**Hand-over after customer visit: vacuum suction cup for pick-and-place grippers**

The customer builds robots that pick thin plastic covers and lightly oiled sheet-metal blanks from trays. They need a vacuum suction cup as a consumable, changed by the line operator. Volume is 100,000 a year. It is a cheap product, and buyers compare unit prices.

**Work**
- One cup lifts 0.75 kg by a level face at -60 kPa. Release is by a puff of air.
- Parts can lie up to 4 degrees off level when the cup arrives.
- Thin parts must not be dished or drawn into the cup.
- A part must not rise more than 2.5 mm as it is gripped, or it catches its neighbour.

**Room and mass**
- No more than 32 mm across.
- The free cup reaches no more than 16 mm below the adapter's collar.
- No more than 6 g, because many cups share one light gripper.

**Fit**
- The grippers already carry ZP series barbed adapters, which stay. Below the collar face is a 6 mm stem ending in a barb. The barb is 8 mm across at its shoulder and tapers to 5 mm over the last 2.5 mm. Stem and barb are 9 mm long together, with a 3.5 mm air passage.
- The collar is 9.8 mm across and plain for at least 6 mm above its face.
- Operators change cups by hand, without tools, with the adapter in place.
- If a part snags, the cup must let go of the part before it leaves the adapter.

**Environment**
- 0 to 120 °C, with light oil on the work and in the air.

**Maker**
A rubber and plastics moulder with its own toolroom, several kinds of press and a small machine shop. Regular suppliers cover turned, stamped, die-cast and sintered metal parts, springs, plating and coating.

**Design reasoning**

## What 0.75 kg asks of the cup

The payload weighs 0.75 × 9.81 = 7.4 N. For a level lift by a moving robot I take a factor of four, so the vacuum must pull 29.4 N. At -60 kPa that needs 29.4 / 0.06 = 490 mm², a circle 25 mm across. A flat sealing band 1.5 mm wide around it makes the lip 28 mm, inside the 32 mm allowed.

There are three load cases:
- **Lifting:** 7.4 N passes from the lip through the rubber to the adapter's barb.
- **Snagging:** the cup can be pulled with 29.5 N before the vacuum lets go of the part, or up to 0.06 × 616 = 36.9 N if the vacuum creeps under the band to the 28 mm edge. The barb must hold more than that.
- **Arriving:** the lip must close on a face 4 degrees off level before anything stiff touches the part.

## Flat skirt or bellows

The adapter takes 9 mm of the 16 mm height. A 1 mm floor under it leaves 6 mm for the working part.

| Choice | Option | Result |
|---|---|---|
| Working part | One-fold bellows | In 6 mm, two 1 mm walls and a 1 mm lip leave 3 mm of closing. That lifts the part past 2.5 mm unless stops are added, and the fold is one more undercut to mould. |
| | **Flat conical skirt** | 4 mm high inside and 14 mm in all. Its stroke is easily limited. |
| Hold on the adapter | Rubber over the barb alone | The stretch that lets an operator push the cup on also lets a snag pull it off. |
| | Screw clamp | Holds, but needs a tool. |
| | **Loose rigid ring around the neck** | Off, the neck stretches. On, it cannot. |
| Ring material | Moulded plastic | The inside groove is 20 percent larger than the bore. A stiff plastic will not strip off a solid core, and a collapsing core is dear. |
| | **Turned brass** | The groove is one more cut. It weighs 2.5 g, which the 6 g limit allows. |

## A skirt that bends at the lip and stops on ribs

The outside cone stands at 32 degrees and the inside at about 21, so the skirt thickens inward. Measured upright, it is 0.25 mm at the lip edge, 1.2 mm at the inner edge of the sealing band and over 2.6 mm at the neck. The thin edge follows the surface, and the thick root springs the cup back. A 2 mm radius blends the root into the 13 mm neck.

Six main ribs stop the stroke, with their faces 1.8 mm above the lip plane. The 4 degree case checks that height:
- Once the lip has closed all round, the part's centre stands 14 × tan 4° = 0.98 mm above the free lip plane.
- The ribs end 7.8 mm from the axis, where the tilted face stands another 0.54 mm higher.
- The sum is 1.52 mm, so the lip can close before a main rib lands.

The same ribs carry thin work. They run from a 5 mm centre opening out into the cone and widen from about 1.3 to 2 mm. With their edges rounded, the largest span between them is about 6.5 mm, against 25 mm for an open cup. Sheet deflection goes with the fourth power of the span, so it falls to about 1/200.

Around their outer ends stand eighteen short ribs, each 15 degrees wide, from 14 to 22 mm across. They grip against sliding, and the 5 degree gaps between them carry air to and from the lip. They fall from 0.15 mm high at the inner end to 0.05 mm at the outer, so they do not prop the lip off the work. Each main rib runs into one of the gaps, so twelve of the eighteen stay open toward the centre.

## Air path

Vacuum and the release puff both come through the adapter, so there is no hose or cable on the cup. The floor has a 4 mm bore of 12.6 mm², against 9.6 mm² in the adapter's passage. With the main ribs landed, the openings between their inner ends total (π × 5 − 6 × 1.27) × 2.0 = 16 mm². That far, the adapter's passage is the narrowest point. Between the short ribs the channels are only 0.05 to 0.15 mm deep, so how fast the puff reaches the lip is to be tested.

## Gripping the barb and letting it go by hand

The socket follows the adapter: 6 mm for the stem and a pocket for the barb. Between them is a land 5.5 mm across and 1 mm long. It is 0.5 mm tight on the stem and makes the seal, so no O-ring is needed.

The barb pulls on the underside of this land over π/4 × (8² − 6²) = 22 mm². That is 0.33 MPa under the payload and up to 1.7 MPa in a snag. Pushing the cup on stretches the land from 5.5 to 8 mm, or 45 percent, which nitrile takes.

The ring sits above the land, on a step 9.5 mm from the lip plane, around a 10 mm upper neck. For the barb to pass, the rubber between 6 and 10 mm (50 mm²) would have to fit between 8 and 10 mm (28 mm²). Rubber does not compress, so it jams.

The ring's 10 mm bore slides on the neck without a press and also clears the 9.8 mm collar. The operator can therefore slide it up there during a change, and holds it, because it is loose on the collar.

Lugs on the neck, 0.75 mm proud, snap into a groove in the ring and keep it from riding up. With the stem inside, a full bead would have nowhere to go. Three separate crescents of about 62 degrees each leave almost half the circumference free for the rubber to move into. Their ends run out into the neck, so the ring can be twisted on.

## Rubber for oil and heat

Silicone takes the heat but swells in mineral oil and tears more easily. Polyurethane wears well but ages fast near 120 °C. Fluoro rubber suits both conditions but is too dear for a cheap consumable. Nitrile of 50 Shore A handles the oil and is cheap, and 120 °C is the top of its range.

## Making 100,000 pairs a year

| Piece | Material | Process | What the process asks of the shape |
|---|---|---|---|
| Suction cup | Nitrile rubber, 50 Shore A | Compression moulded in a multi-cavity tool, flash torn off, tumbled frozen | Parting at the lip's outer edge, the top of the neck and the bore's lower rim. No seam crosses the sealing band. |
| Lock ring | Brass C360, nickel plated | Turned from bar in one cycle, tumbled, plated | Round throughout, and the same both ways up |

With 20 cavities the year takes 5,000 pressings. That does not call for an injection tool with its runners and scrap. The core pin leaves through the land with the same 45 percent stretch as the barb, so the pocket needs no split core.

Free-cutting brass gives short chips, which matters when grooving inside a 10 mm bore. Nickel keeps it from tarnishing. There are no catalogue parts.

## Fitting and changing

1. At the maker's, the cup stands on its lip and the ring is pushed down, either way up, until the lugs snap. The empty socket lets the neck give inward.
2. The operator takes the ring off, slides it up over the adapter's collar and holds it there.
3. The cup is pushed over the barb until the neck meets the collar.
4. The ring is twisted down onto its step. A wetted neck helps.

## Check against the brief

| Target | Verdict |
|---|---|
| 0.75 kg level at -60 kPa | Met by calculation with the weight centred under the cup: 29.5 N, four times the weight |
| Release by a puff of air | To be tested: the gaps between the short ribs carry it toward the lip |
| 4 degrees off level | Room is there (1.52 of 1.8 mm); sealing to be tested |
| Thin work not dished | Spans of about 6.5 mm; to be tested on the thinnest part |
| Rise up to 2.5 mm | Met for a level part: 1.8 mm. Missed for a wide part 4 degrees off, whose low edge also swings up as it squares to the ribs: 24 mm from the cup's axis it rises 1.8 + (24 − 14) × tan 4° = 2.5 mm, and further out more. To be tested for a tilted part within that reach |
| 32 mm across, 16 mm below collar | Met: 28 and 14 mm |
| 6 g | Met: about 4.5 g, estimated |
| Adapter fit | Met: socket 9 mm deep, land 0.5 mm tight on the stem |
| Change by hand | To be tested: about 12 to 30 N estimated to seat the ring; the pull to take the ring and a worn cup off is still to be worked out |
| Part lets go before the adapter does | Not shown: barb estimated to stay in its pocket to 38 N, against up to 36.9 N. Its hold at 120 °C, where the rubber is softer, has to be worked out and tested before release; if it falls short, the land must be longer |
| 0 to 120 °C, light oil | Compound suits; life at 120 °C to be tested |
| Cheap, 100,000 a year | Processes suit the volume; not costed, so both pieces must be priced before release |

The weak spots are these:
- **Deeper vacuum:** at -85 kPa the cup could pull 42 N, or 52 N with vacuum out to the lip's edge. The barb would then leave its pocket and jam under the ring, so the rating stays at -60 kPa.
- **Dry fitting:** a ring pushed straight down on a dry neck can roll the lugs under. The instructions therefore say to twist the ring on, and to wet the neck if it is stiff.
- **Short ribs:** if they come out about 0.1 mm too high, they can prop the lip open when the cup is pressed hard. The toolroom therefore measures their depth in every cavity before the first pressing.
- **Tilt:** it shrinks as the cup is drawn down, so the part squares itself to the ribs. The cup cannot be released for tilted parts that reach beyond 24 mm from its axis until a cure is found. Lower ribs are not enough: at the 1.52 mm that the lip needs to close, the reach is still only 14 + (2.5 − 1.52) / tan 4° = 28 mm. What has to be worked out is a cup that leans with the part and keeps its tilt, on the same adapter and within the 16 mm, unless the customer can offer trays that hold the parts flatter. The model has no cure for this yet: it still has the 1.8 mm ribs with which such parts rise past 2.5 mm.

design.py (build123d, millimetres) builds the pieces and their assembly, and ends with product, the parts list, where each made piece names the folder of its shop programs. Its other words: bodies: what moves as one, the first standing still; joins: how the copies of a body hold; joints: a tree, each at 0 in the pose drawn; order: each copy with the way it comes from, and how far; show: about six seconds of the product at work; flexes: a piece that bends as the hinge; part_of: the larger machine; carries: the load of its use; yearly: how many are made in a year; spec: the ratings, loads, sizes and flows of such a product; turn: leaves its place by turning; tools: tool points with their payload; tolerances: datums, sizes and fits that matter, by piece.

FILE: design.py
"""Flat ribbed vacuum cup: a moulded nitrile cup and a turned lock ring."""

from math import radians, tan

from build123d import *


# Lock ring, the same both ways up
RING_D = 15
RING_H = 4
RING_BORE = 10  # clears the 9.8 collar of the ZP series adapter
RING_CHAMFER_W = 1  # leaves each face as wide as the neck's step
RING_CHAMFER_H = 0.6
RING_LEAD_IN = 0.3
GROOVE_D = 12
GROOVE_W = 2
GROOVE_EDGE_R = 0.3  # lets the lugs out without cutting them

# Skirt; heights are measured from the lip plane
LIP_D = 28
SUCTION_D = 25  # inner edge of the flat sealing band
LIP_EDGE = 0.25  # a land in place of a knife edge
SKIRT_ANGLE = 32
ROOT_R = 2  # blend from skirt to neck
TILT = 5  # degrees that the neck can lean each way on the skirt

# Neck
HEIGHT = 14
NECK_D = 13
SEAT_Z = 9.5  # step that the lock ring sits on
UPPER_NECK_D = RING_BORE  # the ring slides on by hand, and then keeps the neck from widening over the barb
TOP_D = 9  # where the neck's chamfer ends

# Half-round lugs that snap into the ring's groove
LUG_R = 0.75
LUGS = 3
LUG_PLAN_R = 3  # seen from above each is a crescent that runs out into the neck, so the ring twists on

# Socket for the ZP series adapter of 20 to 32 mm cups: stem 6 across, barb 8 across, 9 long together
STEM_LENGTH = 9
SOCKET_D = 6
SOCKET_CHAMFER = 1
LAND_D = 5.5  # grips the stem and seals on it
LAND_LENGTH = 1
LAND_LEAD_IN = 0.5
BARB_D = 8
BARB_TIP_D = 5
BARB_LENGTH = 2.5
BORE_D = 4
BORE_LENGTH = 1

# Main ribs: they end the skirt's stroke and hold the work off the bore
RIBS = 6  # evenly spaced
RIB_Z = 1.8
RIB_INNER_D = 5
RIB_OUTER_D = 16
RIB_INNER_W = 1.2
RIB_OUTER_W = 2
RIB_EDGE_R = 0.3
RIB_ROOT = 0.1  # overlap of every rib with the skirt

# Short ribs: they grip the work and leave air channels out to the lip
SHORT_RIBS = 18  # evenly spaced
SHORT_RIB_ARC = 15
SHORT_RIB_INNER_D = 14
SHORT_RIB_OUTER_D = 22
SHORT_RIB_INNER_H = 0.15
SHORT_RIB_OUTER_H = 0.05  # low enough to leave the lip pressed on the work before any vacuum

# Rating: the suction circle at -60 kPa lifts 29.5 N; a quarter of that is the payload
VACUUM_BAR = 0.6
PAYLOAD_KG = 0.75

ROOT_Z = LIP_EDGE + (LIP_D - NECK_D) / 2 * tan(radians(SKIRT_ANGLE))
LUG_Z = SEAT_Z + RING_H / 2
FLOOR_Z = HEIGHT - STEM_LENGTH
SHOULDER_Z = FLOOR_Z + BARB_LENGTH
LAND_Z = SHOULDER_Z + LAND_LENGTH
CROWN_Z = FLOOR_Z - BORE_LENGTH
FLEX_Z = (LIP_EDGE + RIB_Z) / 2  # the skirt bends between its lip and the main ribs


def underside_z(d):
    """Height of the skirt's inner cone at diameter d."""
    return CROWN_Z * (SUCTION_D - d) / (SUCTION_D - BORE_D)


def main_rib():
    """One tapered rib along +X, with a level face that runs out into the inner cone."""
    with BuildPart() as rib:
        with BuildSketch(Plane.XY.offset(RIB_Z)):
            Polygon((BORE_D / 2, -RIB_INNER_W / 2), (RIB_OUTER_D / 2, -RIB_OUTER_W / 2),
                    (RIB_OUTER_D / 2, RIB_OUTER_W / 2), (BORE_D / 2, RIB_INNER_W / 2), align=None)
        extrude(amount=underside_z(RIB_INNER_D) + RIB_ROOT - RIB_Z)
        fillet(rib.edges().group_by(Axis.Z)[0].sort_by(SortBy.LENGTH)[-2:], RIB_EDGE_R)
        with BuildSketch():
            Circle(RIB_INNER_D / 2)
        extrude(amount=CROWN_Z, mode=Mode.SUBTRACT)
    return rib.part


def short_rib():
    """One low sector on the inner cone, lower toward the lip."""
    inner_z, outer_z = underside_z(SHORT_RIB_INNER_D), underside_z(SHORT_RIB_OUTER_D)
    with BuildPart() as rib:
        with BuildSketch(Plane.XZ):
            Polygon((SHORT_RIB_INNER_D / 2, inner_z - SHORT_RIB_INNER_H), (SHORT_RIB_OUTER_D / 2, outer_z - SHORT_RIB_OUTER_H),
                    (SHORT_RIB_OUTER_D / 2, outer_z + RIB_ROOT), (SHORT_RIB_INNER_D / 2, inner_z + RIB_ROOT), align=None)
        revolve(axis=Axis.Z, revolution_arc=SHORT_RIB_ARC)
    return rib.part


def neck_lug():
    """One lug: half a torus toward +X, whose crest stands LUG_R proud of the neck."""
    sweep_r = LUG_PLAN_R - LUG_R
    centre_x = UPPER_NECK_D / 2 - sweep_r
    with BuildPart() as lug:
        with BuildSketch(Plane.YZ.offset(centre_x)):
            with Locations((-sweep_r, LUG_Z)):
                Circle(LUG_R)
        revolve(axis=Axis((centre_x, 0, 0), (0, 0, 1)), revolution_arc=180)
    return lug.part


def make_suction_cup():
    """Nitrile, 50 Shore A, as moulded; the origin is the middle of the lip plane."""
    long_rib, low_rib, lug = main_rib(), short_rib(), neck_lug()
    with BuildPart() as cup:
        # Skirt and neck
        with BuildSketch(Plane.XZ) as outline:
            Polygon((0, CROWN_Z), (BORE_D / 2, CROWN_Z), (SUCTION_D / 2, 0), (LIP_D / 2, 0), (LIP_D / 2, LIP_EDGE),
                    (NECK_D / 2, ROOT_Z), (NECK_D / 2, SEAT_Z), (UPPER_NECK_D / 2, SEAT_Z),
                    (UPPER_NECK_D / 2, HEIGHT), (0, HEIGHT), align=None)
            fillet(outline.vertices().sort_by_distance((NECK_D / 2, ROOT_Z))[0], ROOT_R)
            chamfer(outline.vertices().sort_by_distance((UPPER_NECK_D / 2, HEIGHT))[0], (UPPER_NECK_D - TOP_D) / 2)
        revolve(axis=Axis.Z)

        # Lugs, the first centred on -X
        with PolarLocations(0, LUGS, start_angle=180):
            add(lug)

        # Vacuum bore, barb pocket, sealing land and socket
        with BuildSketch(Plane.XZ):
            Polygon((0, 0), (BORE_D / 2, 0), (BORE_D / 2, FLOOR_Z), (BARB_TIP_D / 2, FLOOR_Z), (BARB_D / 2, SHOULDER_Z),
                    (LAND_D / 2, SHOULDER_Z), (LAND_D / 2, LAND_Z), (SOCKET_D / 2, LAND_Z + LAND_LEAD_IN),
                    (SOCKET_D / 2, HEIGHT - SOCKET_CHAMFER), (SOCKET_D / 2 + SOCKET_CHAMFER, HEIGHT),
                    (0, HEIGHT), align=None)
        revolve(axis=Axis.Z, mode=Mode.SUBTRACT)

        # Ribs; each main rib points at a channel between two short ribs
        with PolarLocations(0, RIBS):
            add(long_rib)
        with PolarLocations(0, SHORT_RIBS, start_angle=(360 / SHORT_RIBS - SHORT_RIB_ARC) / 2):
            add(low_rib)
    return cup.part


def make_lock_ring():
    """Nickel-plated brass; the origin is the middle of the face that sits on the cup."""
    with BuildPart() as ring:
        with BuildSketch(Plane.XZ):
            Polygon((RING_BORE / 2, 0), (RING_D / 2 - RING_CHAMFER_W, 0), (RING_D / 2, RING_CHAMFER_H),
                    (RING_D / 2, RING_H - RING_CHAMFER_H), (RING_D / 2 - RING_CHAMFER_W, RING_H),
                    (RING_BORE / 2, RING_H), align=None)
        revolve(axis=Axis.Z)
        chamfer(ring.edges().filter_by(GeomType.CIRCLE).group_by(SortBy.RADIUS)[0], RING_LEAD_IN)

        # Groove for the cup's lugs
        with BuildSketch(Plane.XY.offset(RING_H / 2)):
            Circle(GROOVE_D / 2)
        extrude(amount=GROOVE_W / 2, both=True, mode=Mode.SUBTRACT)
        bore_edges = ring.edges().filter_by(GeomType.CIRCLE).group_by(SortBy.RADIUS)[0]
        fillet(bore_edges.sort_by(Axis.Z)[1:-1], GROOVE_EDGE_R)
    return ring.part


if __name__ == "__main__":
    assembly = Compound(children=[
        Location((0, 0, 0)) * make_suction_cup(),  # Suction cup-1
        Location((0, 0, SEAT_Z)) * make_lock_ring(),  # Lock ring-1
    ])

product = {
    "name": "Vacuum suction cup",
    "yearly": 100000,
    "part_of": "vacuum gripper of a pick-and-place robot",
    "pieces": {
        "Suction cup": {"folder": "suction_cup", "material": "rubber NBR", "finish": "black rubber"},
        "Lock ring": {"folder": "lock_ring", "material": "brass C360", "finish": "nickel"},
    },
    # The cup is one moulding that belongs to both bodies and bends between them, at FLEX_Z. Its sealing band stays on
    # the work; its ribs, neck and lugs go with the ring, which does not move on the neck in use.
    "bodies": {"lip": ["Suction cup-1"], "neck": ["Lock ring-1"]},
    "joins": [["Lock ring-1", "Suction cup-1", "snap"]],
    "joints": [
        # The skirt bends and has no guide; it tilts about any level line, and less the further it is drawn down
        {"name": "skirt", "type": "turn-slide", "on": "lip", "moves": "neck", "flexes": "Suction cup-1",
         "at": [0, 0, FLEX_Z], "axis": [0, 0, -1], "about": [0, 1, 0],
         "range": {"slide": [0, RIB_Z], "turn": [-TILT, TILT]}},
    ],
    "tools": [{"on": "Suction cup-1", "at": [0, 0, 0], "payload_kg": PAYLOAD_KG}],
    # The payload hangs from the lip by vacuum, and the pocket's shoulder hands it to the host's barb
    "carries": [{"on": ["Suction cup-1"], "newtons": round(PAYLOAD_KG * 9.81, 1)}],
    "order": [
        {"put": ["Suction cup-1"]},
        {"put": ["Lock ring-1"], "from": [0, 0, 1], "travel": HEIGHT - SEAT_Z + 1},
    ],
    "show": [
        {"move": {"skirt.turn": TILT}, "seconds": 0.7},
        {"move": {"skirt.turn": -TILT}, "seconds": 1.2},
        {"move": {"skirt.turn": 0}, "seconds": 0.7},
        {"move": {"skirt.slide": RIB_Z}, "seconds": 1.2},
        {"move": {"skirt.slide": RIB_Z}, "seconds": 1.2},
        {"move": {"skirt.slide": 0}, "seconds": 1},
    ],
    "spec": {
        "size": [LIP_D, LIP_D, HEIGHT],
        "grams": 4.5,
        "celsius": [0, 120],
        "flows": [{"of": "air", "bar": -VACUUM_BAR, "bore": BORE_D,
                   "in": [0, 0, RIB_Z / 2], "out": [0, 0, HEIGHT - SOCKET_CHAMFER]}],
    },
    "tolerances": {
        "Lock ring": {
            "general": "ISO 2768-mK",
            "datums": [[(RING_BORE + RING_D) / 4, 0, 0], [RING_BORE / 2, 0, 2 * RING_LEAD_IN]],
            "features": [{"at": [RING_BORE / 2, 0, z], "size": "H10", "ra": 1.6}
                         for z in (2 * RING_LEAD_IN, RING_H - 2 * RING_LEAD_IN)],
        },
    },
}
